Subject: Robot to carry our bin racks

We assemble electronics, and we move bins between store and benches by hand. We want a low, battery-driven robot that drives under a loaded bin rack, lifts it, carries it and sets it down. We plan 400 robots a year for our own sites and our customers'.

The racks exist. They stand on legs with 700 mm clear between them, and their flat underside is 260 mm above the floor. A full rack weighs 300 kg. Its centre of mass lies within 100 mm of the middle of the lifting face and up to 600 mm above the floor. The robot must bring the legs at least 25 mm clear, within 6 seconds.

It travels at 1.5 m/s on dry, sealed concrete indoors, with 5% ramps, 5 mm steps and 30 mm gaps. It must turn on the spot within a 1,050 mm circle when empty. Loaded and at full speed, it must stop within 2.5 m, even down a ramp. One charge must last an eight-hour shift, about a third of it travelling. It should charge itself at a dock, or by hand. Our service hoist limits the robot to 150 kg.

People walk in the same aisles, so we ask for ISO 3691-4. A fitter should be able to change the battery without taking the body apart.

We aim at a works cost of 6,000 euros. You may assume an ordinary machine builder's circle: our own assembly and welding, and suppliers for castings, forgings, machining, gears, plastics, rubber, sheet metal, extrusions, springs, electronics, plating and painting. Standard drives and controls can be bought in.

# The design

## What the rack and the floor ask

The lowered robot must pass under 260 mm, and the raised plate must reach at least 285. I set the plate at 233 and the stroke at 60, so it passes 27 under the rack and lifts the legs 33.

- **Lift:** 300 kg plus about 25 kg of moving platform is 325 × 9.81 = 3.2 kN.
- **Ramp:** 435 kg × 9.81 × (5% slope + 2% rolling drag) = 299 N, or 14.2 N m at each 190 mm wheel.
- **Step:** a 75 mm castor against 5 mm needs a push of 0.58 times its load. A 30 mm gap lets it drop only 3.1 mm, so the step governs.

## Keeping grip under a changing load

| Choice | Options | Result |
|---|---|---|
| Drive wheels | Sprung, with castors fixed to the chassis | Loses: to use 1.05 kN of thrust at friction 0.7, the springs must press with 1.5 kN. The empty robot weighs 1.32 kN |
| | Rockers linking each drive wheel to a front castor | Chosen: grip grows with the load |
| Lift | Scissor with 350 mm arms, 60 mm between pins when closed | Loses: 3.2 kN / tan 9.9° = 18 kN on its screw, and its arms cross the battery's space |
| | Four upright screws | Chosen: the middle stays free |
| Screw drive | Four servos | Loses: three more motors, brakes and drives against the cost aim |
| | One servo and a central gear | Chosen: the screws cannot drift apart |
| Top plate | Steel of equal stiffness, 10.4 mm | Loses: about 14 kg more brings the robot to 149 kg |
| | Aluminium, 15 mm | Chosen: about 14 kg in all |

The chassis stands on two rocker pivots and two rear swivel castors. Each pivot is 85 from the drive axle and 130 from the front castor's swivel. Travelling forward, the castor trails by 20, so the wheel takes 110/195 = 56% of the pivot's load. The rocker swings 3.5° each way between rubber buffers.

I estimate about 2.5 kN on the worst pivot. The wheel stands 60 outside the pivot's middle and the castor 42 inside, so the outer bush takes most: in reverse about 3.1 kN on 20 × 11.5, or 13 MPa.

The drive axle lies 60 ahead of the lift's centre. This makes the turning circle 937; a central axle would give about 836.

## Thrust forward, restraint rearward

Each wheel has a 400 W servo and a 16:1 hub gearbox: 1.27 × 16 × 0.9 = 18 N m, against 14.2 on the ramp. At 1.5 m/s the motor turns at about 2,400 rpm of its 3,000. The peak is 50 N m; the gearbox is rated 60 N m and 400 kg.

Rearward thrust tips the loaded chassis over its pivots. I estimate that the tail lifts at about 1.8 m/s². Rearward torque is therefore limited to 20 N m per wheel: 2 × 20 / 0.095 = 421 N, which with rolling drag brakes at about 1.2 m/s². Pivots further forward would help, but would take load off the drive wheels.

## Four screws that move as one

A 200 W servo and a 20:1 right-angle gearbox drive a 32-tooth pinion, a 168-tooth central gear and four 32-tooth screw gears. At 70% efficiency, 0.64 × 20 × 0.7 = 9 N m. On a 5 mm lead that is 11 kN, against 3.2 needed. Steady running is held to half.

Shared evenly, a hard stop puts 2.75 kN on each screw. Its pair of 7002 bearings is rated 3.2 kN static, and the ball screw 15.2 kN. An uneven stop could exceed the bearings' rating. Before release the drive's limit in lowering, where gravity helps, must therefore come down from 11 to 3.2 kN, which one screw's bearings can take alone; then the stop is to be tested. At 144 rpm the stroke takes 5 s.

Four 20 mm guide posts take side loads. Their bush flanges stop the platform 1 mm below its stroke; caps on the screws stop it 1 mm above.

## Shapes for 400 a year

Flat blanks and turned parts need little tooling. Injection moulds are kept for small parts.

| Pieces | Material | Process and what it asks |
|---|---|---|
| Floor, ribs, beam, rims | S235 | Laser-cut and welded; tabs locate ribs and beam, rims are rolled with 6 mm straight between bends |
| Rocker arms, castor feet | S235 | Laser-cut and welded; gearbox seat machined afterwards |
| Lift frame, skirts, brackets, shelves | S235 | Laser-cut, bent where needed |
| Lift base | 6061-T6 | Laser-cut, all seats bored in one set-up |
| Bearing housings, guide tubes | 11SMnPb30 | Turned |
| Nut sleeves | 6061-T6 | Turned from tube |
| Pivot pins, guide posts | 42CrMo4 | Turned and ground |
| Central gear; small gears | C45; 42CrMo4 | Hobbed; small gears hardened |
| Top plate | 6061-T6 | Routed |
| Shells | ABS | Vacuum formed with 3° draft, then trimmed |
| Lenses; panels | PC; ABS | Injection moulded |
| Tyres; bumper skirts | NR; EPDM | Moulded on the rim; cut and set hot |
| Bumper rails | 6063-T6 | Extruded and rolled |

Servos, gearboxes, ball screws, bearings, castors, battery, controls and sensors are bought.

## Leads beside moving parts

The 48 V, 20 Ah battery feeds a lockable breaker, two contactors in series and a fuse board. A separate 24 V supply keeps encoders and controllers alive through a stop.

The leads to each rocker have slack. Eight power leads that cross below the lift's skirt are clipped to a steel bridge. At the lower hard stop the skirt's edge is 36 above them.

Each shell has one loom and one plug. The tail has two sprung contacts for the dock and a socket for hand charging. Two rubber buffers back its 3 mm wall there, because the wall alone is too soft.

## Building it and reaching the battery

1. Weld and coat the chassis, then add the rear castors.
2. Build the lift on the bench. Set the four nuts to one height before the central gear goes in; half a tooth is 5/64 = 0.08 mm.
3. Bolt in the lift; hang the rockers; fit wheels, sensors, bumpers and electrics.
4. Fit shims and lift frame. Run the lift once, then tighten the sleeves and posts from above.
5. Plug in and lower the shells; fit battery and plate.

Eight screws free the top plate and two more the bar over the battery, which is then unplugged and comes out upward. The plate has four M8 threads for eyebolts, which also lift the whole robot.

## Verdict against the brief

| Target | Verdict |
|---|---|
| 700 between legs | Met: 602 over the bumpers |
| 260 underside, 25 clear | Met: 233 lowered, 33 clear |
| Lift within 6 s | Met: 5 s by calculation |
| 300 kg, centre 100 off and 600 high | On the level: to be tested. On a step with the load far back: not yet shown. One rear castor may then carry the whole tail, an estimated 2.0 kN forward and 2.2 kN in reverse. Braking in reverse at 1.2 m/s² tips the load back and adds about 0.5 kN. These 2.7 kN are too much for a 200 kg castor, which bears 1.96 kN, so all four are rated for 350 kg, or 3.43 kN. A forward start at the 50 N m peak reaches about 2.2 m/s² and adds about 0.9 kN while the castors still stand as in reverse. That makes 3.1 kN, too close on estimates: before release this load must be worked out from weighed parts, and a stronger castor chosen if it grows |
| 1.5 m/s, 5% ramps | Met by calculation: 14.2 of 18 N m |
| 5 mm steps, 30 mm gaps | On the move: to be tested. Standing start with the load far back: to be tested. The payload alone needs about 0.94 of the 1.05 kN peak, and the robot's weight takes the rest. It needs a run-up, so the controls back off by 200 mm and drive at the step again at 0.3 m/s: 435 kg then carry 20 J, and lifting the tail's 2.0 kN by 5 mm takes 10 J. Other loaded starts need a dry floor and forward drive |
| 1,050 turning circle | Met: 937 |
| Stop within 2.5 m | To be tested: about 1.9 m down the ramp |
| Eight hours | To be tested: 960 Wh allows 120 W on average. Rolling loaded takes 85 N × 1.5 m/s = 128 W at the wheels, or 43 W over the shift; electronics, lifting and losses have still to be added up |
| 150 kg | Met: 135 kg estimated |
| ISO 3691-4 | Missed: the small lidars scan about 210 above the floor and have no safety rating; nor have the sensors that watch lower down. People walk in these aisles, so before release safety laser scanners of performance level d, with a data output for navigation, must replace the lidars at both ends, and scan low enough to find someone lying down. They need more room and add to the cost, and how nose and tail make space for them has still to be worked out; until they are fitted, people must be kept out |
| Dock and hand charging | To be tested: the robot has contacts and socket; dock and charger are not part of this design |
| Battery access | Met: the body shells stay on |
| 6,000 euros | Not costed: parts, labour and the safety scanners must be priced before release. The aim is served by the single lift servo, laser-cut steel and vacuum-formed shells |

One more trade-off: after a power loss the holding brakes must stop the moving robot. The motors therefore have 1.3 N m brakes, each rated for 350 J: a stop down the ramp puts about 300 J into each, and much stronger ones would lift the loaded tail.

The safety laser scanners are not in the model yet: it still has the small lidars.

design.py (build123d, millimetres) builds the pieces and their assembly, and ends with product, the parts list, where each made piece names the folder of its shop programs. Its other words: bodies: what moves as one, the first standing still; joins: how the copies of a body hold; joints: a tree, each at 0 in the pose drawn; holds_by: the pair that keeps a setting, or hand, or load; flexible: thin and springy; stops: copies that meet at the end of a range; couples: gears, screws, belts and cables; rolls: how it runs on the floor; springs: their two ends; cables: drawn only; order: each copy with the way it comes from, and how far; show: about six seconds of the product at work; along: threaded on before the wire is fixed; carries: the load of its use; yearly: how many are made in a year; spec: the ratings, loads, sizes and flows of such a product; drives: what moves each axis; tools: tool points with their payload; unit: two parts of one bought reducer or screw. Part 1 of 4:

FILE: design.py
"""Lifting AGV, 300 kg: differential drive on rockers, four-screw lift, formed shells. The nose is at -y."""

import functools
import math

from build123d import *


# ---- Outside
WIDTH, NOSE_Y = 596, -318
LENGTH = 756  # the tail repeats the nose
MID_Y = NOSE_Y + LENGTH / 2
NOSE_R, CORNER_R = 1000, 135
BUMPER_Z0, BUMPER_Z1, BUMPER_T, BUMPER_OUT, BUMPER_END = 50, 87.5, 5, 3, 103  # it stands 4 ahead of the shell's foot and the stop button, and passes 2.5 under the shell
BUMPER_SLOT, BUMPER_SLOT_Z = (36, 4), 78
STRIP_T, STRIP_WALL, STRIP_LEDGE, STRIP_GROOVE, STRIP_PLAY = 13, 1.5, 2, 10, 0.2  # hollow contact strip behind the rubber, which stands on its ledge
TRACK_H, TRACK_T, TRACK_WALL, TRACK_MOUTH, TRACK_Z = 34, 5.5, 1.5, 26, 69  # the C-rail that holds the strip's foot
TRACK_NOSE_ANGLE, TRACK_CORNER_ANGLE, TRACK_SIDE_YS = 4.5, 50, {-1: [-120], 1: [118, 272]}  # its screws, from straight ahead and along the sides
ROLL_FLAT = 6  # straight between two rolled bends
SHELL_Z, DECK_Z, SHELL_T, SHELL_INSET, SHELL_DRAFT = 90, 207, 3, 1, 3
SHOULDER_Z, SHOULDER_FOOT, SHOULDER_TOP = 178, (638, 780, 182, 1000), (562, 668, 130, 950)  # width, length, corner and nose radius
CREASE_R, DECK_R, SEAM = 8, 20, 0.4
ARCH_R, ARCH_Z = 101, 98.5
OPENING_W, OPENING_L, OPENING_R = 382, 490, 10  # in the deck, for the lift
PLATE_W, PLATE_L, PLATE_R, PLATE_T, PLATE_EDGE, PLATE_FOOT_EDGE = 556, 652, 112, 15, 4, 3
MAT_T, MAT_INSET, MAT_HOLE = 3, 5, 22
EYE_PITCH = (220, 100)  # four M8 threads for eyebolts, to lift the plate or the whole robot
LIDAR_Y, LIDAR_Z, LIDAR_FOOT, LIDAR_FOOT_H, LIDAR_D, LIDAR_H, LIDAR_PITCH = -288, 176, 38, 22, 37, 48, 26
LANDING_Z, LANDING_W, LANDING_FRONT, LANDING_BACK, LANDING_FLARE = 191, 50, -310.5, -263, 12
PANEL_W, PANEL_H, PANEL_R, PANEL_Y, PANEL_Z = 115, 47, 13, -316, 114
PANEL_DEEP, PANEL_T, PANEL_BOSS, PANEL_PLAY = 20, 2.5, 8, 0.6
PANEL_SCREWS = [(x, y) for x in (-50, 50) for y in (-14, 14)]
BUTTON_X, STOP_HOLE, START_HOLE, WINDOW_W, WINDOW_H = 35, 16.2, 19.2, 30, 18
SONAR_X, SONAR_Z, SONAR_D = 126, 156, 16
LENS_Z, LENS_ANGLE, LENS_L, LENS_H_IN, LENS_H_OUT, LENS_CORNER = 150, 47.5, 128, 30, 36, 5
LENS_PROUD, LENS_T, LENS_FLANGE_L, LENS_FLANGE_H, LENS_BOSS_X, LENS_BOARD_Z, LENS_PLAY = 0.4, 2, 150, 44, 70, 94, 0.4
CHARGE_X, CHARGE_ZS, CHARGE_HOLE, CHARGE_TRAVEL = 88, (158, 118), 20, 10  # sprung contacts in the tail, plus over minus
SERVICE_Z, SOCKET_X, SOCKET_D, KEY_SWITCH_X, KEY_SWITCH_D = 120, 138, 20, 170, 19  # hand charging and brake release in the tail
BREAKER_X, BREAKER_Y, BREAKER_Z, BREAKER_WINDOW = -86, 408, 146, (36, 40)  # the main switch, sunk behind a window in the tail

# ---- Chassis
FLOOR_Z, FLOOR_T, FLOOR_INSET, RIM_T, RIM_TOP, RIM_END = 28, 8, 8, 3, 100, 106  # the rim carries the bumper, and stands behind the shell's foot to take a kick
FLOOR_TOP = FLOOR_Z + FLOOR_T
RIM_INSET = BUMPER_T + STRIP_T - BUMPER_OUT
SHELL_BUFFER_D, SHELL_BUFFER_H, SHELL_BUFFER_STUD, SHELL_BUFFER_Z, SHELL_BUFFER_ANGLES = 10, 10, 10, 94, (4.5, 8.5)  # on the rim, they back the tail's wall under charging contacts and socket
RIB_X, RIB_T, RIB_TOP, RIB_FRONT, CROSS_Y = 184, 6, 115, -135, 259
TAB_L, TAB_H, TAB_PLAY = 30, 7, 0.2
RIB_TABS, CROSS_TABS, BEAM_TABS = (-105, 0, 110, 225), (-70, 0, 70), (-60, 60)
NOTCH_W, NOTCH_Z = 80, 52  # the drive motor swings in it
LEAD_NOTCH_W, LEAD_NOTCH_Z = 200, 90  # in the cross rib, for the power leads
GEAR_NOTCH_W, GEAR_NOTCH_H = 32, 19  # in the cross rib's foot: it keeps rib and weld off each rear screw gear
WHEEL_BAY_X, WHEEL_BAY_L, RING_BAY_X, RING_BAY_L, CASTOR_BAY_D, SUMP_D = 245, 176, 211, 100, 134, 28
LUG_W = 52
PILLAR_AF, BATTERY_POST_AF = 14, 10
WELL_X, WELL_W, WELL_L, WELL_TOP, WELL_R, WELL_T = 263, 40, 208, 200, 70, 1.5  # a housing round each tyre keeps its spray from the electrics
WELL_FRONT_Z, WELL_SCREW_Z, WELL_HUB_R, WELL_HUB_Z = 103, 116, 60, 101  # it ends over the pivot's lug, and leaves the gearbox its travel
WELL_PILLAR_Y = (WELL_L + PILLAR_AF) / 2
FRONT_PILLARS = [(s * x, y) for x, y in ((WELL_X, -WELL_PILLAR_Y), (88, -234)) for s in (1, -1)]
REAR_PILLARS = [(s * x, y) for x, y in ((WELL_X, WELL_PILLAR_Y), (48, 358)) for s in (1, -1)]
RAIL_L, RAIL_W, RAIL_T, RAIL_TOP, RAIL_WEB_Z, RAIL_LEG_Y, RAIL_LEG_W, RAIL_SCREW_Z = 240, 24, 3, 158, 138, 58, 22, 104

# ---- Drive wheels
WHEEL_D, WHEEL_W, WHEEL_X = 190, 46, 272
AXLE_Z = WHEEL_D / 2
TYRE_EDGE, TREAD_NOTCHES, TREAD_W, TREAD_L, TREAD_DEEP = 5, 48, 4, 12, 7
RIM_D, RIM_RECESS_D, RIM_RECESS_IN, RIM_RECESS_OUT = 156, 140, 9, 8
HUB_D, HUB_FLANGE_D, WHEEL_PCD, WHEEL_SCREWS = 110, 138, 124, 8
GEARBOX_PILOT, GEARBOX_FLANGE_D, GEARBOX_PCD, GEARBOX_NECK, DRIVE_RATIO = 80, 112, 96, 29, 16
SERVO_W, SERVO_PILOT, SERVO_PCD, SERVO_SHAFT, SERVO_FLANGE = 60, 50, 70, 14, 8  # 60 mm servo flange
DRIVE_MOTOR_L, LIFT_MOTOR_L = 138, 118

# ---- Suspension
# The chassis stands on the two rocker pivots and the two fixed rear castors. The load's centre lies within 100 of the plate's and up to 600 above the floor.
# Rearward thrust pitches it over the pivots, and the tail would lift at 1.84 m/s2. Each drive is therefore limited to 20 N m in that sense, to brake and to start in reverse alike:
# with rolling drag that is 1.2 and 0.75 m/s2 laden, which the weight's moment outdoes 1.5 and 2.5 times. The 50 N m peak acts forward only, and presses the tail down.
ARM_X, ARM_T, RING_R = 217, 15, 58
PIVOT_Y, PIVOT_Z, PIVOT_D, PIVOT_FIT, PIVOT_HUB_D, PIVOT_HUB_L, PIVOT_GAP = -85, 75, 20, 0.03, 40, 40, 2
BUSH_OD, BUSH_FLANGE, BUSH_WALL, PIVOT_BUSH_L, GUIDE_BUSH_L = 23, 30, 1.5, 11.5, 21.5
PIN_HEAD = 6
PIN_L = PIVOT_HUB_L + 2 * PIVOT_GAP + 2 * RIB_T + PIN_HEAD + 1
KEEPER_W, KEEPER_H, KEEPER_T, KEEPER_PITCH, KEEPER_DROP, KEEPER_BITE, KEEPER_PLAY = 44, 19, 3, 26, 18, 3, 0.25
ROCKER_SWING = 3.5
CASTOR_X, CASTOR_FRONT_Y, CASTOR_H, CASTOR_D, CASTOR_TRAIL, CASTOR_PLATE, CASTOR_PLATE_T, CASTOR_PITCH = 170, -215, 100, 75, 20, 80, 6, 60
BEAM_Y = 2 * MID_Y - CASTOR_FRONT_Y
FOOT_T, FOOT_REACH = 10, 68
KNEE_Z, KNEE_TIP, KNEE_GAP = 56, 10, 6  # a knee under each arm of the rear beam rises outside the castor's sweep and ends short of its plate
BUFFER_D, BUFFER_H, BUFFER_FRONT_Y, BUFFER_REAR_Y = 20, 15, -154, 72

# ---- Lift
STROKE, LEAD, LIFT_RATIO = 60, 5, 20
MODULE, BIG_TEETH, SMALL_TEETH, BACKLASH, GEAR_Z, GEAR_T = 2, 168, 32, 0.1, 39, 12
GEAR_WINDOW_D, GEAR_WINDOW_R = 80, 100
GEAR_DISTANCE = MODULE * (BIG_TEETH + SMALL_TEETH) / 2
SCREW_ANGLES = (-55, 55, 125, 235)
PINION_ANGLE = -90
BASE_Z, BASE_T, BASE_W, BASE_L, BASE_TONGUE_W, BASE_TONGUE_Y, BASE_BAY_X, BASE_BAY_L = 56, 12, 360, 394, 80, -175, 56, 82
BASE_TOP = BASE_Z + BASE_T
SPIGOT_D, SPIGOT_L, BASE_FOOT_D, PRESS, SLIP = 14, 11, 22, 0.04, 0.02
THICK_WASHER, LOCK_WASHER, SPACER = (8.4, 21, 4), (8.4, 13, 1.2), (12.2, 19)
BASE_FEET = [(x, MID_Y + y) for x in (165, -165) for y in (-183, 183)]
GUIDES = [(x, MID_Y + y) for x in (162, -162) for y in (-148, 148)]
TUBE_D, TUBE_BORE, TUBE_DEEP, TUBE_VENT_Z, POST_L = 32, 21, 92, 52, 88
POCKET_D, POCKET_DEEP = 18, 5.5  # in the plate, over the screws of posts and sleeves
FLOAT_HOLE = 7  # each sleeve finds its place under the frame within 0.5; its screws are tightened from above, with the lift down
SLEEVE_SHIM = 1  # on each sleeve; made up of leaves to between 0.4 and 1.6, in steps of 0.1, so that all four bear alike
HOUSING_D, HOUSING_Z, HOUSING_PILOT, HOUSING_PCD, CAP_T, CAP_BORE = 64, 54, 36, 52, 4, 27
# Each screw stands in a pair of 7002 angular contact bearings, back to back, which take its 2.75 kN at most either way: the lock nut clamps their
# inner rings to the screw's shoulder through gear and spacer, and the cap holds their outer rings on the housing's lip.
SCREW_BEARING, BEARING_Z, GEAR_SHAFT = (15, 32, 9), 64, 12
LARGE_BEARING, GEAR_LIP_D = (17, 35, 10), 29  # 6003, in the central gear
GEAR_SEAT = LARGE_BEARING[1] - 0.02  # N7: this outer ring turns
HOUSING_TOP = BEARING_Z + 2 * SCREW_BEARING[2]
SCREW_D, SCREW_FOOT_Z, OVERRUN, SCREW_CAP_D, SCREW_CAP_T = 20, 30, 1, 24, 5
NUT_Z, NUT_D, NUT_L, NUT_FLANGE_D, NUT_FLANGE_T, NUT_FLATS, NUT_PCD = 96, 36, 51, 58, 10, 44, 47  # DIN 69051 nut 20 x 5
SCREW_TOP = NUT_Z + NUT_L + STROKE + OVERRUN  # the cap on it is the upper hard stop
NUT_ANGLES = (0, 45, 135, 180, 225, 315)
SLEEVE_BORE = NUT_D  # H7: the nut is piloted in its sleeve
BOSS_D, BOSS_HEAD_D, BOSS_HEAD_T = 22, 28, 3
ANGLE_BOX_PILOT, ANGLE_BOX_PCD, ANGLE_BOX_AXIS, ANGLE_BOX_REACH = 40, 52, 78, 45
COVER_X0, COVER_L, COVER_T, COVER_SLOT_X, COVER_SLOT_W = 44, 110, 1.5, 60, 48
COVER_SCREWS = [(x, y) for x in (72, 160) for y in (-48, 48)]
FRAME_Z, FRAME_T, FRAME_W, FRAME_L, FRAME_R = 207, 8, 368, 476, 4
PLATE_Z = FRAME_Z + FRAME_T
HATCH_W, HATCH_L, HATCH_FRONT_R, HATCH_BAY_W, HATCH_BAY_Y = 318, 260, 70, 156, 195  # the battery comes out through it; its bay lies over plugs and contactors
PLATE_SCREWS = [(s * x, y) for x, y in ((171, -20), (171, 90), (160, 212), (30, 216)) for s in (1, -1)]
SKIRT_T, SKIRT_H = 1.5, 70
SKIRT_SIDE_SCREWS, SKIRT_END_SCREW = (-200, 0, 200), 60
MAST_X, MAST_Y, MAST_W, MAST_T, MAST_H, MAST_FOOT = 42, -104, 34, 3, 130, 26
VANE_X, FLAG_T, FLAG_L, FLAG_FOOT, FLAG_W = MAST_X + 14, 2, 86, 24, 12
LIMIT_Z = [FRAME_Z - FLAG_L + lifted for lifted in (1, STROKE - 1)]  # the flag's lower edge passes each beam 1 before the end of the stroke

# ---- Electrics
BATTERY_W, BATTERY_L, BATTERY_H, BATTERY_Y = 310, 136, 128, 117
TRAY_T, TRAY_H, TRAY_PLAY, BAR_T, BAR_W = 2, 22, 0.5, 4, 30
PAD_W, PAD_L, PAD_T, PAD_SQUEEZE = 25, 120, 3, 1
BATTERY_POST_L = BATTERY_H + PAD_T - PAD_SQUEEZE
BATTERY_POSTS = [(0, BATTERY_Y + y) for y in (-81, 81)]
AMP_L, AMP_W, AMP_H, EAR_T, AMP_PITCH = 132, 68, 30, 3, (120, 54)
AMPS = [(243, 190, 90), (-243, 190, 90), (0, -216, 0)]  # right wheel, left wheel, lift
SHELF_L, SHELF_W, SHELF_T, SHELF_POST = 132, 70, 4, 60
SHELF_Z = FLOOR_TOP + EAR_T + SHELF_POST
SHELF_TOP = SHELF_Z + SHELF_T
SHELF_HOLES = [(x, y) for x in (-54, 54) for y in (-16, 16)]
BOARD_T = 1.6
FUSE_BOARD, FUSE_BOARD_POST = (118, 68), 10
END_BOARD, END_BOARD_PITCH, END_BOARD_Y, END_BOARD_POST = (92, 25), (84, 17), -267.5, 8
LED_BOARD = (148, 18)
BRACKET_W, BRACKET_T, BRACKET_FOOT_Y, BRACKET_TOP, BRACKET_TAB_W, BRACKET_TAB_Y = 124, 3, -253, 170, 46, -250
BRACKET_Y = PANEL_Y + PANEL_DEEP + PANEL_T + PANEL_BOSS
BRACKET_SCREWS = [(x, -264) for x in (-54, 54)]
SEAT_SCREWS, SEAT_HOLE, SEAT_WASHER = [(x, -258) for x in (-14, 14)], 6, (4.3, 12, 1.6)  # the lidar can be set 1 each way
CAMERA_PITCH, LEAD_HOLE, LEAD_BORE, LEAD_Z = 32, 14, 10, 66  # the bumper's lead passes rim and bracket with its plug, which is 8.2 across corners
SWITCHGEAR_Y, SWITCHGEAR_PITCH, CONTACTOR_X = 228, 42, (58, 20, -18)
BATTERY_PLUGS = {"load": (-56, 32), "charge plus": (CONTACTOR_X[2], 12), "charge minus": (38, 12), "hand charge": (62, 16)}  # x, width
BATTERY_KEY_X, BATTERY_KEY_W = -30, 10  # a rib on the pack: turned round, it lands on the tray's front lip
BREAKER_SIZE, BREAKER_NECK, BREAKER_PITCH, BREAKER_STUDS, BREAKER_STUD_L = (38, 51, 47), (32, 24), 42, (19, 24), 8
BREAKER_BRACKET_W, BREAKER_BRACKET_TOP, BREAKER_FOOT = 44, 176, 30
SPEAKER_AT, CONVERTER_AT, CHOPPER_AT, CONVERTER_PITCH = (-57, -96), (0, 282), (0, 310), 124
DIODES_X, DIODES_Y, DIODES_SIZE, DIODES_PITCH = 216, 106, (20, 22, 20), 32  # where drive and key both feed a wheel's brake
# The power leads that cross under the lift's skirt are clipped in pairs to a bridge right under its edge, and pass 36 below it at the lower hard stop
BRIDGE_W, BRIDGE_L, BRIDGE_T, BRIDGE_Y, BRIDGE_POST_X = 196, 34, 3, 308, 90
BRIDGE_Z = FLOOR_TOP + SHELF_POST
BRIDGE_TOP = BRIDGE_Z + BRIDGE_T
POWER_D, LEAD_CLIP_Y, LEAD_CLIP_XS = 5, MID_Y + FRAME_L / 2, {"pack": -76, "load": -40, "dock": 16, "hand": 52}
LEAD_CLIP_D, LEAD_CLIP_W, LEAD_CLIP_T, LEAD_CLIP_BEND, LEAD_CLIP_HOLE, LEAD_CLIP_SCREW, LEAD_CLIP_END = 2 * POWER_D, 10, 1.2, 1, 4.4, 13, 18
POWER_Z, LEAD_CLIP_LEGS = BRIDGE_TOP + LEAD_CLIP_T + LEAD_CLIP_D / 2, 2 * LEAD_CLIP_T + 0.2
# All leads of a shell meet in a box under its deck. From there one loom with a service loop runs to a D-sub plug, which is fitted and pulled with the shell held 160 up
NOSE_DSUB, TAIL_DSUB = 25, 63.5  # screw pitch of shell sizes E and C
DSUB_W, DSUB_FLANGE, DSUB_TAIL, JACK_POST, HOOD_W, HOOD_H = 12.5, 1, 8, 6, 15, 38
HOOD_Z = DSUB_FLANGE + JACK_POST
NOSE_SOCKET_AT, NOSE_SOCKET_POST, TAIL_SOCKET_AT, TAIL_SOCKET_POST = (80, -272), 60, (34, 320), 40
JUNCTION, JUNCTIONS_AT = (35, 50, 17), [(118, -228), (114, 351)]
HOLDER, HOLDER_XS, HOLDER_YS, THIN_D = (16, 14, 8), (-55, -112), (-246, 344), 3

# ---- Standard parts
CLEAR = {3: 3.4, 4: 4.5, 5: 5.5, 6: 6.6, 8: 9}
PITCH = {3: 0.5, 4: 0.7, 5: 0.8, 6: 1, 8: 1.25, 20: 1.5}
CORE = {3: 2.5, 4: 3.3, 5: 4.2, 6: 5, 8: 6.8}
KEY_AF = {3: 2.5, 4: 3, 5: 4, 6: 5, 8: 6}
LOW_KEY_AF = {3: 2, 4: 2.5, 5: 3, 6: 4, 8: 5}
CLINCH = {4: (5.4, 7.9), 5: (6.4, 8.7)}  # self-clinching nuts: shank, body
CAP_HEAD = {3: 5.5, 4: 7, 5: 8.5, 6: 10, 8: 13}
UP, DOWN = (Align.CENTER, Align.CENTER, Align.MIN), (Align.CENTER, Align.CENTER, Align.MAX)
FLIP = Rot(180, 0, 0)


# ---- Features that many pieces share
def polar(radius, angle):
    return radius * math.cos(math.radians(angle)), radius * math.sin(math.radians(angle))


def ring(pcd, count, start=0):
    return [polar(pcd / 2, start + 360 * k / count) for k in range(count)]


def grid(dx, dy):
    return [(x * dx / 2, y * dy / 2) for x in (-1, 1) for y in (-1, 1)]


def disc(d, z0, z1, mode=Mode.ADD):
    with Locations((0, 0, z0)):
        Cylinder(d / 2, z1 - z0, align=UP, mode=mode)


def block(x0, x1, y0, y1, z0, z1, mode=Mode.ADD):
    with Locations(((x0 + x1) / 2, (y0 + y1) / 2, z0)):
        Box(x1 - x0, y1 - y0, z1 - z0, align=UP, mode=mode)


def holes(d, places):
    with Locations(*places):
        Hole(d / 2)


def sunk(size, places):
    """Countersunk holes for ISO 10642 screws."""
    with Locations(*places):
        CounterSinkHole(CLEAR[size] / 2, 1.12 * size, counter_sink_angle=90)


def tapped(size, depth, places):
    """Blind threads, drilled three pitches deeper."""
    with Locations(*places):
        Cylinder(size / 2, depth, align=DOWN, mode=Mode.SUBTRACT)
        Cylinder(CORE[size] / 2, depth + 3 * PITCH[size], align=DOWN, mode=Mode.SUBTRACT)


def break_edges(part, size, *circles):
    """Chamfers the circular edges given as (diameter, z)."""
    edges = part.edges().filter_by(GeomType.CIRCLE)
    chamfer([e for e in edges if any(abs(2 * e.radius - d) < 0.01 and abs(e.arc_center.Z - z) < 0.01 for d, z in circles)], size)


def corner_of(width, length, corner, nose, flat=0):
    """The angle at which the nose arc ends, and the centre of the corner."""
    angle = math.asin((width / 2 - corner) / math.hypot(nose - corner, flat)) - math.atan2(flat, nose - corner)
    return angle, (width / 2 - corner, length / 2 - nose + (nose - corner) * math.cos(angle) - flat * math.sin(angle))


@functools.cache
def plan(width=WIDTH, length=LENGTH, corner=CORNER_R, nose=NOSE_R, inset=0, flat=0):
    """The outline from above: bowed ends, round corners, straight sides."""
    angle, (cx, cy) = corner_of(width, length, corner, nose, flat)
    r, big = corner - inset, nose - inset
    bow = Vector(big * math.sin(angle), length / 2 - nose + big * math.cos(angle))
    start, side = Vector(cx + r * math.sin(angle), cy + r * math.cos(angle)), Vector(cx + r, cy)
    with BuildSketch() as outline:
        with BuildLine():
            for k in (1, -1):
                RadiusArc((-k * bow.X, k * bow.Y), bow * k, big)
                RadiusArc(start * k, side * k, r)
                Line(side * k, (k * side.X, -k * side.Y))
                RadiusArc((k * side.X, -k * side.Y), (k * start.X, -k * start.Y), r)
                if flat:
                    Line(bow * k, start * k)
                    Line((k * start.X, -k * start.Y), (k * bow.X, -k * bow.Y))
        make_face()
    return outline.face()


def folded(points, thickness, radius):
    """The section of a bent sheet whose middle runs through the points."""
    with BuildSketch() as section:
        with BuildLine():
            FilletPolyline(*points, radius=radius + thickness / 2)
            offset(amount=thickness / 2, side=Side.BOTH, kind=Kind.ARC)
        make_face()
        for end, before in ((points[0], points[1]), (points[-1], points[-2])):
            with Locations(Location(end, math.degrees(math.atan2(end[1] - before[1], end[0] - before[0])))):
                Rectangle(thickness, 1.5 * thickness, align=(Align.MIN, Align.CENTER), mode=Mode.SUBTRACT)
    return section.face()


def facing(origin, normal):
    """A place whose z is the normal and whose y points up."""
    return Plane(origin, x_dir=Vector(0, 0, 1).cross(Vector(normal)), z_dir=normal).location


def spread(places, spots, z=0, turn=Location()):
    """Each spot at height z in each of the places."""
    return [place * Pos(x, y, z) * turn for place in places for x, y in spots]


def wall_inset(z):
    return SHELL_INSET + (z - SHELL_Z) * math.tan(math.radians(SHELL_DRAFT))


def wall_normal(angle):
    return Vector(*polar(math.cos(math.radians(SHELL_DRAFT)), angle - 90), math.sin(math.radians(SHELL_DRAFT)))


def on_nose(x, z):
    """A place on the outside of the nose, square to its wall."""
    radius = NOSE_R - wall_inset(z)
    angle = math.degrees(math.asin(x / radius))
    return facing((x, NOSE_Y + NOSE_R + polar(radius, angle - 90)[1], z), wall_normal(angle))


def pad_height(reach, swing):
    """The underside of an arm that meets its buffer, reach from the pivot, after swinging so far."""
    return PIVOT_Z + (FLOOR_TOP + BUFFER_H - PIVOT_Z) * math.cos(math.radians(swing)) + (reach + BUFFER_D / 2) * math.sin(math.radians(swing))


def meshing(angle):
    """The place of a small gear on the central gear, turned so that their teeth mesh."""
    x, y = polar(GEAR_DISTANCE, angle)
    return Pos(x, MID_Y + y) * Rot(0, 0, (angle + 180 + (180 + angle * BIG_TEETH) / SMALL_TEETH) % 360)


def on_rim(side):
    """The places of a bumper rail's screws on the outside of the rim round the nose (side -1) or the tail (side 1)."""
    x, y = corner_of(WIDTH, LENGTH, CORNER_R, NOSE_R, ROLL_FLAT)[1]
    arcs = [(0, MID_Y + side * (LENGTH / 2 - NOSE_R), NOSE_R, TRACK_NOSE_ANGLE), (x, MID_Y + side * y, CORNER_R, TRACK_CORNER_ANGLE), *[(x, at, CORNER_R, 90) for at in TRACK_SIDE_YS[side]]]
    return [facing((s * cx, cy, TRACK_Z), polar(1, side * (90 - s * angle))) * Pos(0, 0, radius - RIM_INSET) for cx, cy, radius, angle in arcs for s in SIDES]


# ---- Places
HERE, MIDDLE = Location(), Pos(0, MID_Y)
ENDS = [HERE, Pos(0, 2 * MID_Y) * Rot(0, 0, 180)]  # nose, tail
SIDES = (1, -1)  # right, left
CORNER_X, CORNER_Y = corner_of(WIDTH, LENGTH, CORNER_R, NOSE_R)[1]
LENS_WALL_R = CORNER_R - wall_inset(LENS_Z)
LAMPS = [facing((s * CORNER_X, MID_Y - CORNER_Y, LENS_Z - LENS_WALL_R * math.tan(math.radians(SHELL_DRAFT))), wall_normal(s * LENS_ANGLE)) for s in SIDES]
LENSES = [LAMPS[0], LAMPS[1] * Rot(0, 0, 180)]  # the tall end points to the side
SONARS = [on_nose(s * SONAR_X, SONAR_Z) for s in SIDES]
CHARGERS = [ENDS[1] * on_nose(-CHARGE_X, z) for z in CHARGE_ZS]
SOCKET, KEY_SWITCH = [ENDS[1] * on_nose(-x, SERVICE_Z) for x in (SOCKET_X, KEY_SWITCH_X)]
BREAKER = facing((BREAKER_X, BREAKER_Y, BREAKER_Z), (0, 1, 0))  # the inner face of its bracket
PANEL = facing((0, PANEL_Y + PANEL_DEEP, PANEL_Z), (0, -1, 0))  # the floor of its recess
AXLES = [facing((s * (ARM_X + ARM_T), 0, AXLE_Z), (s, 0, 0)) for s in SIDES]
PIVOT_X = ARM_X + ARM_T - PIVOT_HUB_L / 2
PIVOTS = [facing((s * PIVOT_X, PIVOT_Y, PIVOT_Z), (s, 0, 0)) for s in SIDES]
LUG_Z = PIVOT_HUB_L / 2 + PIVOT_GAP
LUGS = [p * Pos(0, 0, LUG_Z) for p in PIVOTS]
CASTOR_SPOTS = [(s * CASTOR_X, y) for y in (CASTOR_FRONT_Y, BEAM_Y) for s in SIDES]
CASTORS = [Pos(x, y, CASTOR_H) for x, y in CASTOR_SPOTS]
BUFFERS = [(s * (ARM_X + ARM_T / 2), y) for s in SIDES for y in (BUFFER_FRONT_Y, BUFFER_REAR_Y)]
WELLS = [Pos(s * WELL_X, 0) for s in SIDES]
WELL_NUTS = [facing((0, s * (WELL_L / 2 - WELL_T), WELL_SCREW_Z), (0, -s, 0)) for s in SIDES]
SCREWS, PINION = [meshing(a) for a in SCREW_ANGLES], meshing(PINION_ANGLE)
SCREW_SPOTS = [(p.position.X, p.position.Y) for p in SCREWS]
COLUMNS = [Pos(x, y) for x, y in SCREW_SPOTS]
PINION_Y = MID_Y - GEAR_DISTANCE
SUMPS = [*SCREW_SPOTS, (0, PINION_Y), (0, MID_Y)]
ANGLE_BOX = Pos(0, PINION_Y, BASE_TOP)
LIFT_MOTOR = facing((0, PINION_Y + ANGLE_BOX_REACH, BASE_TOP + ANGLE_BOX_AXIS), (0, -1, 0))
MOTORS = [*(a * Pos(0, 0, -GEARBOX_NECK) for a in AXLES), LIFT_MOTOR]
BAYS = [Pos(x, y) * Rot(0, 0, turn) for x, y, turn in AMPS]
COVERS = [HERE, Rot(0, 0, 180)]
MAST_SCREWS = [(MAST_X + 17, MAST_Y + y) for y in (-10, 10)]
FLAG_SCREWS = [(VANE_X + 16, MAST_Y + y) for y in (-9, 9)]
SWITCHGEAR_SCREWS = [(x, SWITCHGEAR_Y + s * SWITCHGEAR_PITCH / 2) for x in CONTACTOR_X for s in SIDES]
SPEAKER_SCREWS = [(SPEAKER_AT[0], SPEAKER_AT[1] + s * 28) for s in SIDES]
CONVERTER_SCREWS = [(x + s * CONVERTER_PITCH / 2, y) for x, y in (CONVERTER_AT, CHOPPER_AT) for s in SIDES]
BREAKER_FEET = [(BREAKER_X + s * 12, BREAKER_Y - BREAKER_FOOT + 10) for s in SIDES]
BREAKER_SCREWS = [(0, s * BREAKER_PITCH / 2) for s in SIDES]
DIODES, DIODE_EARS = [Pos(s * DIODES_X, DIODES_Y, FLOOR_TOP) for s in SIDES], [(s * DIODES_PITCH / 2, 0) for s in SIDES]
BRIDGE_POSTS = [(s * BRIDGE_POST_X, BRIDGE_Y) for s in SIDES]
LEAD_CLIPS = [Pos(x, LEAD_CLIP_Y, BRIDGE_TOP) for x in LEAD_CLIP_XS.values()]
NOSE_SOCKET, TAIL_SOCKET = Pos(*NOSE_SOCKET_AT, FLOOR_TOP + NOSE_SOCKET_POST) * Rot(0, 0, 90), Pos(*TAIL_SOCKET_AT, BRIDGE_TOP + TAIL_SOCKET_POST)
NOSE_JACKS, TAIL_JACKS = [[place * Pos(s * pitch / 2, 0) for s in SIDES] for place, pitch in ((NOSE_SOCKET, NOSE_DSUB), (TAIL_SOCKET, TAIL_DSUB))]
CEILING_Z = DECK_Z - SHELL_T
TRACK_SCREWS = {side: on_rim(side) for side in SIDES}
SHELL_BUFFERS = [facing((0, MID_Y + LENGTH / 2 - NOSE_R, SHELL_BUFFER_Z), polar(1, 90 - angle)) * Pos(0, 0, NOSE_R - RIM_INSET) for angle in SHELL_BUFFER_ANGLES]
RIM_THREADS = {-1: TRACK_SCREWS[-1], 1: TRACK_SCREWS[1] + SHELL_BUFFERS}
SKIRT_SCREWS = [*(facing((FRAME_W / 2, y, FRAME_T / 2), (1, 0, 0)) for y in SKIRT_SIDE_SCREWS), *(facing((SKIRT_END_SCREW, s * FRAME_L / 2, FRAME_T / 2), (0, s, 0)) for s in SIDES)]


def centred(spots):
    return [(x, y - MID_Y) for x, y in spots]


def flat_spots(places):
    return [(p.position.X, p.position.Y) for p in places]


FLOOR_THREADS = {8: BASE_FEET, 6: BUFFERS, 5: flat_spots(spread(ENDS, BRACKET_SCREWS)) + BREAKER_FEET,
                 4: flat_spots(spread(BAYS, grid(*AMP_PITCH)) + spread(DIODES, DIODE_EARS)) + CONVERTER_SCREWS + BRIDGE_POSTS, 3: flat_spots(NOSE_JACKS)}
BRIDGE_THREADS = {4: flat_spots(spread(LEAD_CLIPS, [(LEAD_CLIP_SCREW, 0)])), 3: flat_spots(TAIL_JACKS)}
BASE_THREADS = {4: MAST_SCREWS + SWITCHGEAR_SCREWS + SPEAKER_SCREWS}
COVER_THREADS, COVER_THREAD_L = spread(COVERS, COVER_SCREWS, BASE_Z, FLIP), 8
HOUSING_SCREWS = flat_spots(spread(COLUMNS, ring(HOUSING_PCD, 4, 45)))
BASE_SUNK = flat_spots(spread([ANGLE_BOX], ring(ANGLE_BOX_PCD, 4, 45))) + BATTERY_POSTS + HOUSING_SCREWS
SLEEVE_SCREWS = flat_spots(spread(COLUMNS, ring(NUT_PCD, 4, 45)))
POCKETS, EYES = centred(GUIDES + SLEEVE_SCREWS), grid(*EYE_PITCH)


# ---- Skin
def plinth(wall):
    with BuildPart() as pad:
        with BuildSketch(Plane.XY.offset(LANDING_Z - 0.2 - wall)):
            with Locations((0, LIDAR_Y)):
                RectangleRounded(LANDING_W + 4 - 2 * wall, 2 * (LIDAR_Y - LANDING_FRONT - wall), 7 - wall)
        extrude(amount=-9)
        fillet(pad.edges().group_by(Axis.Z)[-1], 3.5 - wall)
    return pad.part


@functools.cache
def hull(wall=0, foot=SHELL_Z):
    """The body's outer form or, with a wall, the room inside it."""
    with BuildPart() as body:
        loft([Pos(0, MID_Y, z) * plan(inset=wall_inset(z) + wall) for z in (foot, DECK_Z + 10)], ruled=True)
        shoulder = [(FLOOR_Z, plan(1.5 * WIDTH, 1.5 * LENGTH, 200, 1200)), (SHOULDER_Z - wall, plan(*SHOULDER_FOOT, wall / 4)), (DECK_Z - wall, plan(*SHOULDER_TOP, wall / 4))]
        loft([Pos(0, MID_Y, z) * outline for z, outline in shoulder], ruled=True, mode=Mode.INTERSECT)
        fillet([e for e in body.edges() if e.bounding_box().min.Z > SHOULDER_Z - wall and e.bounding_box().max.Z < DECK_Z - wall - 1], CREASE_R - wall)
        fillet(body.faces().sort_by(Axis.Z)[-1].edges(), DECK_R - wall)
        for end in ENDS:  # a level landing round each lidar: a plinth in front, a notch behind
            add(end * plinth(wall))
            for rise, flare in ((0, 0), (20, LANDING_FLARE)):
                with BuildSketch(Plane(end * Pos(0, LANDING_BACK - 40, LANDING_Z - wall + rise))):
                    grow = flare + 0.57 * wall
                    RectangleRounded(LANDING_W + 2 * grow, 80 + 2 * grow, 6 + grow)
            loft(ruled=True, mode=Mode.SUBTRACT)
    return body.part


def lens_outline(grow=0):
    with BuildSketch() as outline:
        x, low, high = LENS_L / 2 + grow, LENS_H_IN / 2 + grow, LENS_H_OUT / 2 + grow
        Polygon((-x, -low), (x, -high), (x, high), (-x, low), align=None)
        fillet(outline.vertices(), LENS_CORNER + grow)
    return outline.face()


def panel_outline(grow=0, drop=0):
    with BuildSketch() as outline:
        with Locations((0, -drop / 2)):
            Rectangle(PANEL_W + 2 * grow, PANEL_H + 2 * grow + drop)
        fillet(outline.vertices().group_by(Axis.Y)[-1], PANEL_R + grow)
        fillet(outline.vertices().group_by(Axis.Y)[0], 4 + grow)
    return outline.face()


def arch():
    with BuildSketch() as outline:
        with Locations((0, ARCH_Z)):
            Circle(ARCH_R)
            Rectangle(2 * ARCH_R, ARCH_Z - SHELL_Z + 10, align=(Align.CENTER, Align.MAX))
        with Locations((0, SHELL_Z - 10)):
            Rectangle(3 * ARCH_R, ARCH_R, align=(Align.CENTER, Align.MAX), mode=Mode.SUBTRACT)
    return outline.face()


def lidar_opening():
    with BuildSketch() as outline:
        RectangleRounded(LIDAR_FOOT + 2, LIDAR_FOOT + 2, 4.2)
    return outline.face()


def breaker_window():
    with BuildSketch() as outline:
        RectangleRounded(*BREAKER_WINDOW, 6)
    return BREAKER * outline.face()


def shell(end, pillars, sockets, windows=()):
    """One half of the body, trimmed for wheels, lift, lidar, panel and lamps."""
    with BuildPart() as half:
        add(hull())
        add(hull(SHELL_T, SHELL_Z - 10), mode=Mode.SUBTRACT)
        way = (end * Pos(0, -1, 0)).position - end.position
        split(bisect_by=Plane(way * SEAM, z_dir=way))
        extrude(Plane.YZ * arch(), WIDTH, both=True, mode=Mode.SUBTRACT)
        with BuildSketch(Plane.XY.offset(SHOULDER_Z + 4)):
            with Locations(MIDDLE):
                RectangleRounded(OPENING_W, OPENING_L, OPENING_R)
            with Locations(end * Pos(0, LIDAR_Y)):
                add(lidar_opening())
            with Locations(*pillars):
                Circle(CLEAR[6] / 2)
        extrude(amount=30, mode=Mode.SUBTRACT)
        extrude(end * PANEL * panel_outline(PANEL_PLAY, 10), 30, dir=way, mode=Mode.SUBTRACT)
        for lens in LENSES:
            extrude(end * lens * Pos(0, 0, LENS_BOARD_Z) * lens_outline(LENS_PLAY), 40, dir=Plane(end * lens).z_dir, mode=Mode.SUBTRACT)
        for window in windows:
            extrude(window, 30, dir=way, mode=Mode.SUBTRACT)
        for d, place in sockets:
            with Locations(place):
                Cylinder(d / 2, 4 * SHELL_T, mode=Mode.SUBTRACT)
    return half.part


FRONT_SOCKETS = [(SONAR_D + 0.5, p) for p in SONARS]
REAR_SOCKETS = [(d, ENDS[1] * p) for d, p in FRONT_SOCKETS] + [(CHARGE_HOLE + 0.5, p) for p in CHARGERS] + [(SOCKET_D + 0.5, SOCKET), (KEY_SWITCH_D + 0.5, KEY_SWITCH)]


def make_front_shell():
    return shell(ENDS[0], FRONT_PILLARS, FRONT_SOCKETS)


def make_rear_shell():
    return shell(ENDS[1], REAR_PILLARS, REAR_SOCKETS, [breaker_window()])


def band(side, inset, thickness, z0, z1, end=BUMPER_END):
    """A strip round the nose (side -1) or the tail (side 1), from one wheel to the other."""
    with BuildPart() as strip:
        with BuildSketch(Plane.XY.offset(z0)):
            with Locations(MIDDLE):
                add(plan(inset=inset, flat=ROLL_FLAT))
                add(plan(inset=inset + thickness, flat=ROLL_FLAT), mode=Mode.SUBTRACT)
            with Locations((0, side * (end + LENGTH / 2))):
                Rectangle(2 * WIDTH, LENGTH, mode=Mode.INTERSECT)
        extrude(amount=z1 - z0)
    return strip.part


def make_front_bumper():
    with BuildPart() as bumper:
        add(band(-1, -BUMPER_OUT, BUMPER_T, BUMPER_Z0, BUMPER_Z1))
        with BuildSketch(Plane(facing((0, NOSE_Y, BUMPER_SLOT_Z), (0, -1, 0)))):
            SlotOverall(*BUMPER_SLOT)
        extrude(amount=BUMPER_T, both=True, mode=Mode.SUBTRACT)
    return bumper.part


def make_rear_bumper():
    return band(1, -BUMPER_OUT, BUMPER_T, BUMPER_Z0, BUMPER_Z1)


def layer(side, near, far, height, end=RIM_END):
    """A band at the height of the bumper's rail, from near to far outside the rim."""
    return band(side, RIM_INSET - far, far - near, TRACK_Z - height / 2, TRACK_Z + height / 2, end)


def lead_place(side):
    """Where the contact strip's lead enters the rim; z points inward."""
    return facing((0, MID_Y + side * (LENGTH / 2 - RIM_INSET), LEAD_Z), (0, -side, 0))


def bumper_rail(side):
    with BuildPart() as rail:
        add(layer(side, 0, TRACK_T, TRACK_H))
        add(layer(side, TRACK_WALL, TRACK_T - TRACK_WALL, TRACK_H - 2 * TRACK_WALL), mode=Mode.SUBTRACT)
        add(layer(side, 2 * TRACK_WALL, STRIP_T, TRACK_MOUTH), mode=Mode.SUBTRACT)
        for d, places in ((CLEAR[4], TRACK_SCREWS[side]), (LEAD_HOLE, [lead_place(side)])):
            with Locations(*places):
                disc(d, -TRACK_T, TRACK_T, Mode.SUBTRACT)
    return rail.part


def make_front_bumper_rail():
    return bumper_rail(-1)


def make_rear_bumper_rail():
    return bumper_rail(1)


def make_top_plate():
    with BuildPart() as plate:
        extrude(plan(PLATE_W, PLATE_L, PLATE_R), PLATE_T, dir=(0, 0, 1))
        fillet(plate.edges().group_by(Axis.Z)[-1], PLATE_EDGE)
        fillet(plate.edges().group_by(Axis.Z)[0], PLATE_FOOT_EDGE)
        sunk(8, [(x, y, PLATE_T) for x, y in PLATE_SCREWS])
        holes(8, EYES)
        with Locations(*POCKETS):
            disc(POCKET_D, 0, POCKET_DEEP, Mode.SUBTRACT)
    return plate.part


def make_mat():
    with BuildPart() as mat:
        extrude(plan(PLATE_W, PLATE_L, PLATE_R, inset=MAT_INSET), MAT_T, dir=(0, 0, 1))
        holes(MAT_HOLE, PLATE_SCREWS + EYES)
    return mat.part


LENS_FACE_R, LENS_SEAT_R = LENS_WALL_R + LENS_PROUD, LENS_WALL_R - SHELL_T - 0.15


def barrel(radius):
    """A cylinder about the upright axis of the body's corner."""
    return Solid.make_cylinder(radius, 100, Plane((0, -50, 0), x_dir=(0, 0, -1), z_dir=(0, 1, 0)))


def drafted(outline, z0, z1, taper):
    """A prism whose outline narrows by taper from z0 to z1."""
    return Solid.make_loft([(Pos(0, 0, z) * outline(grow)).outer_wire() for z, grow in ((z0, 0), (z1, -taper))], ruled=True)


def lens_flange(grow=0):
    with BuildSketch() as outline:
        RectangleRounded(LENS_FLANGE_L + 2 * grow, LENS_FLANGE_H + 2 * grow, 6)
    return outline.face()


def lens_prism(outline, radius):
    return drafted(outline, LENS_BOARD_Z, LENS_FACE_R + 2, 0.4) & barrel(radius)


def lens_hollow():
    return lens_prism(lambda grow: lens_outline(grow - LENS_T), LENS_FACE_R - LENS_T)


def lens_boss(side):
    """It carries the LED board."""
    with BuildPart() as boss:
        with Locations((side * LENS_BOSS_X, 0, LENS_BOARD_Z)):
            Cone(3, 3.3, 14, align=UP)
            Cone(1.2, 1.05, 9, align=UP, mode=Mode.SUBTRACT)
        add(barrel(LENS_SEAT_R - 1), mode=Mode.INTERSECT)
    return boss.part


def make_lens():
    with BuildPart() as lens:
        add([lens_prism(lens_flange, LENS_SEAT_R), lens_prism(lens_outline, LENS_FACE_R)])
        add([barrel(LENS_SEAT_R - LENS_T), lens_hollow()], mode=Mode.SUBTRACT)
        add([lens_boss(s) for s in SIDES])
    return lens.part


def panel_body():
    """The panel with its recess and windows still filled."""
    with BuildPart() as panel:
        add(drafted(panel_outline, PANEL_DEEP, -PANEL_T, 0.4))
        with Locations(*[(x, y, -PANEL_T) for x, y in PANEL_SCREWS]):
            Cone(3, 3.2, PANEL_BOSS, align=DOWN)
            with Locations((0, 0, -PANEL_BOSS)):
                Cone(1.2, 1.05, PANEL_BOSS, align=UP, mode=Mode.SUBTRACT)
    return panel.part


def make_panel():
    with BuildPart() as panel:
        add(panel_body())
        recess = drafted(lambda grow: panel_outline(grow - PANEL_T), PANEL_DEEP, 0, 0.4)
        add(recess.fillet(0.8, recess.edges().group_by(Axis.Z)[0]), mode=Mode.SUBTRACT)
        holes(STOP_HOLE, [(BUTTON_X, 0)])
        holes(START_HOLE, [(-BUTTON_X, 0)])
        with BuildSketch():
            RectangleRounded(WINDOW_W, WINDOW_H, 3)
        extrude(amount=-PANEL_T, mode=Mode.SUBTRACT)
    return panel.part


# ---- Wheels
def make_tyre():
    with BuildPart() as tyre:
        disc(WHEEL_D, -WHEEL_W / 2, WHEEL_W / 2)
        fillet(tyre.edges().filter_by(GeomType.CIRCLE), TYRE_EDGE)
        Hole(RIM_D / 2)
        with BuildSketch(Plane.XZ) as notch:
            for s in SIDES:
                Polygon(*[(WHEEL_D / 2 + r, s * (WHEEL_W / 2 + z)) for r, z in ((1, 1), (-TREAD_DEEP, 1), (-2, -TREAD_L), (1, -TREAD_L - 1))][::s], align=None)
        cutter = extrude(amount=TREAD_W / 2, both=True, mode=Mode.PRIVATE)
        with PolarLocations(0, TREAD_NOTCHES):
            add(cutter, mode=Mode.SUBTRACT)
    return tyre.part


def make_wheel_rim():
    with BuildPart() as rim:
        top = WHEEL_W / 2
        disc(RIM_D, -top, top)
        Hole(HUB_D / 2)
        disc(RIM_RECESS_D, -top, RIM_RECESS_IN - top, Mode.SUBTRACT)
        disc(RIM_RECESS_D, top - RIM_RECESS_OUT, top, Mode.SUBTRACT)
        break_edges(rim, 1, (RIM_RECESS_D, top), (RIM_RECESS_D, -top), (HUB_D, RIM_RECESS_IN - top), (HUB_D, top - RIM_RECESS_OUT))
        holes(CLEAR[6], ring(WHEEL_PCD, WHEEL_SCREWS))
    return rim.part


# ---- Chassis
def make_floor():
    with BuildPart() as floor:
        with BuildSketch(Plane.XY.offset(FLOOR_Z)) as outline:
            with Locations(MIDDLE):
                add(plan(inset=FLOOR_INSET, flat=ROLL_FLAT))
            for x, length in ((WHEEL_BAY_X, WHEEL_BAY_L), (RING_BAY_X, RING_BAY_L)):
                with Locations((x + 50, 0), (-x - 50, 0)):
                    RectangleRounded(100, length, 8, mode=Mode.SUBTRACT)
            with Locations(*[(s * (RIB_X + RIB_T / 2), y) for s in SIDES for y in RIB_TABS]):
                Rectangle(RIB_T + 2 * TAB_PLAY, TAB_L + 2 * TAB_PLAY, mode=Mode.SUBTRACT)
            with Locations(*[(x, CROSS_Y + RIB_T / 2) for x in CROSS_TABS]):
                Rectangle(TAB_L + 2 * TAB_PLAY, RIB_T + 2 * TAB_PLAY, mode=Mode.SUBTRACT)
            with Locations(*[(x, BEAM_Y) for x in BEAM_TABS]):
                Rectangle(TAB_L + 2 * TAB_PLAY, ARM_T + 2 * TAB_PLAY, mode=Mode.SUBTRACT)
            with Locations(*flat_spots([lug * Pos(0, 0, RIB_T / 2) for lug in LUGS])):
                Rectangle(RIB_T + 2 * TAB_PLAY, TAB_L + 2 * TAB_PLAY, mode=Mode.SUBTRACT)
        extrude(amount=FLOOR_T)
        holes(CASTOR_BAY_D, CASTOR_SPOTS)
        holes(SUMP_D, SUMPS)  # room for the shaft ends of the lift
        holes(6, spread(ENDS, END_BOARD_SCREWS))  # and for the studs of the board posts
        for size, spots in FLOOR_THREADS.items():
            holes(size, spots)
        sunk(5, spread([HERE], FRONT_PILLARS + REAR_PILLARS, FLOOR_Z, FLIP))
    return floor.part


def tabs(places):
    with Locations(*[(x, FLOOR_TOP) for x in places]):
        Rectangle(TAB_L, TAB_H, align=(Align.CENTER, Align.MAX))


def make_side_rib():
    with BuildPart() as rib:
        with BuildSketch() as outline:
            back = CROSS_Y + RIB_T
            Polygon((RIB_FRONT, FLOOR_TOP), (back, FLOOR_TOP), (back, RIB_TOP), (RIB_FRONT + 25, RIB_TOP), (RIB_FRONT, RIB_TOP - 25), align=None)
            with Locations((0, NOTCH_Z)):
                RectangleRounded(NOTCH_W, RIB_TOP, 8, align=(Align.CENTER, Align.MIN), mode=Mode.SUBTRACT)
            tabs(RIB_TABS)
        extrude(amount=RIB_T)
        holes(PIVOT_D, [(PIVOT_Y, PIVOT_Z)])
        holes(CLEAR[5], [(s * RAIL_LEG_Y, RAIL_SCREW_Z) for s in SIDES])
    return rib.part

def make_cross_rib():
    with BuildPart() as rib:
        with BuildSketch():
            with Locations((0, FLOOR_TOP)):
                Rectangle(2 * RIB_X, RIB_TOP - FLOOR_TOP, align=(Align.CENTER, Align.MIN))
            with Locations((0, LEAD_NOTCH_Z)):
                RectangleRounded(LEAD_NOTCH_W, RIB_TOP, 12, align=(Align.CENTER, Align.MIN), mode=Mode.SUBTRACT)
            with Locations(*[(x, FLOOR_TOP) for x, y in SCREW_SPOTS if y > MID_Y]):
                RectangleRounded(GEAR_NOTCH_W, 2 * GEAR_NOTCH_H, 6, mode=Mode.SUBTRACT)
            tabs(CROSS_TABS)
        extrude(amount=RIB_T)
    return rib.part


def make_rear_beam():
    """It stands on the floor and holds out the two rear castors; each castor's foot lies in a slot between arm and knee."""
    with BuildPart() as beam:
        tip, heel, seat = CASTOR_X + CASTOR_PLATE / 2, CASTOR_X - FOOT_REACH - 6, CASTOR_H + FOOT_T
        knee, sole = CASTOR_X - CASTOR_PLATE / 2 - KNEE_GAP, CASTOR_H - 2 * TAB_PLAY
        with BuildSketch() as outline:
            half = [(heel, FLOOR_TOP), (heel, KNEE_Z), (knee, sole - KNEE_TIP), (knee, sole), (heel, sole), (heel, seat), (tip, seat), (tip, seat + 12), (heel - 6, seat + 26), (44, seat - 2)]
            Polygon(*half, *[(-x, z) for x, z in half[::-1]], align=None)
            fillet(outline.vertices().filter_by(lambda v: v.Y > FLOOR_TOP + 1), 3)
            with Locations((0, (FLOOR_TOP + seat) / 2 - 2)):
                RectangleRounded(120, 32, 10, mode=Mode.SUBTRACT)
            tabs(BEAM_TABS)
        extrude(amount=ARM_T)
    return beam.part


KEEPER_SCREWS = [(s * KEEPER_PITCH / 2, -KEEPER_DROP) for s in SIDES]


def make_pivot_lug():
    with BuildPart() as lug:
        with BuildSketch():
            Circle(LUG_W / 2)
            Rectangle(LUG_W, PIVOT_Z - FLOOR_TOP, align=(Align.CENTER, Align.MAX))
            Rectangle(TAB_L, PIVOT_Z - FLOOR_TOP + TAB_H, align=(Align.CENTER, Align.MAX))
        extrude(amount=RIB_T)
        Hole(PIVOT_D / 2)
        holes(5, KEEPER_SCREWS)
    return lug.part


def rolled_rim(side):
    with BuildPart() as rim:
        add(band(side, RIM_INSET, RIM_T, FLOOR_TOP, RIM_TOP, RIM_END))
        block(-PANEL_W / 2 - 2, PANEL_W / 2 + 2, -LENGTH, LENGTH, SHELL_Z - 1, RIM_TOP, Mode.SUBTRACT)  # for the panel
        holes(LEAD_HOLE, [facing((0, MID_Y, LEAD_Z), (0, side, 0))])
    return rim.part


def chassis_rim(side):
    with BuildPart() as rim:
        add(rolled_rim(side))
        with Locations(*RIM_THREADS[side]):
            disc(4, -2 * RIM_T, RIM_T, Mode.SUBTRACT)
    return rim.part


def make_front_rim():
    return chassis_rim(-1)


def make_rear_rim():
    return chassis_rim(1)


def hex_post(flats, length):
    with BuildPart() as post:
        with BuildSketch():
            RegularPolygon(flats / 2, 6, major_radius=False)
        extrude(amount=length)
        tapped(5, 14, [Pos(0, 0, length), FLIP])
    return post.part


PILLAR_CROSS_HOLE = facing((0, PILLAR_AF / 2, WELL_SCREW_Z - FLOOR_TOP), (0, 1, 0))


def make_pillar():
    with BuildPart() as pillar:
        add(hex_post(PILLAR_AF, DECK_Z - SHELL_T - FLOOR_TOP))
        holes(CLEAR[4], [PILLAR_CROSS_HOLE])
    return pillar.part


def make_wheel_well():
    with BuildPart() as well:
        y, z = (WELL_L - WELL_T) / 2, WELL_TOP - WELL_T / 2
        section = folded([(-y, WELL_FRONT_Z), (-y, z), (y, z), (y, FLOOR_TOP)], WELL_T, WELL_R)
        extrude(Plane.YZ * section, WELL_W / 2, both=True)
        holes(CLINCH[4][0], WELL_NUTS[:1])
    return well.part


def make_well_wall():
    with BuildPart() as wall:
        with BuildSketch() as outline:
            y = WELL_L / 2
            Polygon((-y, WELL_FRONT_Z), (0, WELL_FRONT_Z), (0, FLOOR_TOP), (y, FLOOR_TOP), (y, WELL_TOP), (-y, WELL_TOP), align=None)
            fillet(outline.vertices().group_by(Axis.Y)[-1], WELL_R + WELL_T)
            with Locations((0, WELL_HUB_Z)):
                Circle(WELL_HUB_R, mode=Mode.SUBTRACT)
                Rectangle(2 * WELL_HUB_R, WELL_HUB_Z, align=(Align.CENTER, Align.MAX), mode=Mode.SUBTRACT)
        extrude(amount=WELL_T / 2, both=True)
    return wall.part


RAIL_NUTS = [facing((RAIL_T, s * RAIL_LEG_Y, RAIL_SCREW_Z), (1, 0, 0)) for s in SIDES]


def make_cable_rail():
    """Ties the rib together over its notch, and carries the harness past the wheel."""
    with BuildPart() as rail:
        foot = RAIL_SCREW_Z - 9
        section = folded([(RAIL_T / 2, foot), (RAIL_T / 2, RAIL_TOP - RAIL_T / 2), (RAIL_W, RAIL_TOP - RAIL_T / 2)], RAIL_T, RAIL_T)
        extrude(Plane.XZ * section, RAIL_L / 2, both=True)
        inner, outer = RAIL_LEG_Y - RAIL_LEG_W / 2, RAIL_LEG_Y + RAIL_LEG_W / 2
        with BuildSketch(Plane.YZ):
            for middle, width in ((0, 2 * inner), (outer + 50, 100), (-outer - 50, 100)):
                with Locations((middle, RAIL_WEB_Z)):
                    RectangleRounded(width, 100, 4, align=(Align.CENTER, Align.MAX))
        extrude(amount=RAIL_T, mode=Mode.SUBTRACT)
        holes(CLINCH[5][0], RAIL_NUTS)
        with BuildSketch(Plane.XY.offset(RAIL_TOP)):  # slots for cable ties
            with Locations(*[(RAIL_W - 7, y) for y in (-100, 0, 100)]):
                SlotOverall(9, 3.5, rotation=90)
        extrude(amount=-RAIL_T, mode=Mode.SUBTRACT)
    return rail.part


# ---- Suspension
def make_rocker_arm():
    with BuildPart() as arm:
        tip, heel, seat = CASTOR_FRONT_Y - CASTOR_PLATE / 2, CASTOR_FRONT_Y + CASTOR_PLATE / 2, CASTOR_H + FOOT_T
        front, rear = pad_height(PIVOT_Y - BUFFER_FRONT_Y, ROCKER_SWING), pad_height(BUFFER_REAR_Y - PIVOT_Y, ROCKER_SWING)
        with BuildSketch() as outline:
            Polygon((tip, seat), (heel + 8, seat), (heel + 8, front), (BUFFER_FRONT_Y + 16, front), (PIVOT_Y - 20, PIVOT_Z - 32), (-24, PIVOT_Z - 32), (30, rear), (BUFFER_REAR_Y + 14, rear),
                    (BUFFER_REAR_Y + 14, rear + 18), (30, AXLE_Z + 40), (heel + 15, AXLE_Z + 40), (tip, seat + 10), align=None)
            fillet(outline.vertices(), 3)
            with Locations((0, AXLE_Z)):
                Circle(RING_R)
        extrude(amount=ARM_T)
        holes(GEARBOX_PILOT, [(0, AXLE_Z)])
        holes(CLEAR[6], [(x, AXLE_Z + y) for x, y in ring(GEARBOX_PCD, 6)])
        holes(PIVOT_HUB_D + 0.4, [(PIVOT_Y, PIVOT_Z)])
    return arm.part


def make_castor_foot():
    with BuildPart() as foot:
        with BuildSketch():
            with Locations(((FOOT_REACH - CASTOR_PLATE / 2) / 2, 0)):
                RectangleRounded(FOOT_REACH + CASTOR_PLATE / 2, CASTOR_PLATE, 6)
        extrude(amount=FOOT_T)
        holes(8, grid(CASTOR_PITCH, CASTOR_PITCH))
    return foot.part


def make_pivot_hub():
    with BuildPart() as hub:
        end = PIVOT_HUB_L / 2
        disc(PIVOT_HUB_D, -end, end)
        Hole(BUSH_OD / 2)
        break_edges(hub, 1, *[(d, z) for d in (PIVOT_HUB_D, BUSH_OD) for z in (end, -end)])
    return hub.part


def make_pivot_pin():
    """Its origin lies on the outer face of the lug."""
    with BuildPart() as pin:
        disc(PIVOT_D - PIVOT_FIT, PIN_HEAD - PIN_L, PIN_HEAD)
        chamfer(pin.edges().filter_by(GeomType.CIRCLE), 0.8)
        block(-PIVOT_D, PIVOT_D, -PIVOT_D, KEEPER_BITE - PIVOT_D / 2, -KEEPER_PLAY, KEEPER_T + KEEPER_PLAY, Mode.SUBTRACT)
    return pin.part


def make_keeper():
    with BuildPart() as keeper:
        with BuildSketch():
            with Locations((0, KEEPER_BITE - PIVOT_D / 2 - 0.2)):
                RectangleRounded(KEEPER_W, KEEPER_H, 3, align=(Align.CENTER, Align.MAX))
        extrude(amount=KEEPER_T)
        holes(CLEAR[5], KEEPER_SCREWS)
    return keeper.part


# ---- Lift
def make_lift_base():
    with BuildPart() as base:
        with BuildSketch(Plane.XY.offset(BASE_Z)) as outline:
            with Locations(MIDDLE):
                Rectangle(BASE_W, BASE_L)
            with Locations((0, BASE_TONGUE_Y)):
                Rectangle(BASE_TONGUE_W, 60, align=(Align.CENTER, Align.MIN))
            with Locations((BASE_BAY_X + 100, 0), (-BASE_BAY_X - 100, 0)):  # bays for the drive motors
                Rectangle(200, BASE_BAY_L, mode=Mode.SUBTRACT)
            fillet(outline.vertices(), 8)
        extrude(amount=BASE_T)
        holes(HOUSING_PILOT, SCREW_SPOTS)
        holes(ANGLE_BOX_PILOT, [(0, PINION_Y)])
        holes(SPIGOT_D, BASE_FEET + GUIDES)
        with Locations((0, MID_Y, BASE_TOP)):
            CounterBoreHole(BOSS_D / 2, BOSS_HEAD_D / 2 + 0.5, BOSS_HEAD_T)
        break_edges(base, 0.5, (HOUSING_PILOT, BASE_TOP), (ANGLE_BOX_PILOT, BASE_TOP), (SPIGOT_D, BASE_TOP))
        for size, spots in BASE_THREADS.items():
            holes(size, spots)
        tapped(3, COVER_THREAD_L, COVER_THREADS)
        sunk(5, spread([HERE], BASE_SUNK, BASE_Z, FLIP))
    return base.part


def make_base_foot():
    with BuildPart() as foot:
        disc(BASE_FOOT_D, FLOOR_TOP - BASE_Z, 0)
        disc(SPIGOT_D + PRESS, 0, SPIGOT_L)
        break_edges(foot, 0.5, (BASE_FOOT_D, FLOOR_TOP - BASE_Z), (SPIGOT_D + PRESS, SPIGOT_L))
        Hole(CLEAR[8] / 2)
    return foot.part


@functools.cache
def toothed(teeth):
    """An involute spur gear's outline, 20 degrees, with a tooth on +x."""
    pitch = MODULE * teeth / 2
    base, root, tip = pitch * math.cos(math.radians(20)), pitch - 1.25 * MODULE, pitch + MODULE
    involute = lambda r: math.tan(math.acos(base / r)) - math.acos(base / r)
    half = lambda r: math.degrees((math.pi * MODULE / 2 - BACKLASH) / (2 * pitch) + involute(pitch) - involute(max(r, base)))
    radii = [root + (tip - root) * k / 4 for k in range(5)]
    edges = []
    for k in range(teeth):
        at, step = 360 * k / teeth, 360 / teeth
        rise, fall = [polar(r, at - half(r)) for r in radii], [polar(r, at + half(r)) for r in radii[::-1]]
        edges += [Edge.make_spline([Vector(p) for p in rise]), Edge.make_three_point_arc(rise[-1], polar(tip, at), fall[0]), Edge.make_spline([Vector(p) for p in fall]),
                  Edge.make_three_point_arc(fall[-1], polar(root, at + step / 2), polar(root, at + step - half(root)))]
    return Face(Wire(edges))
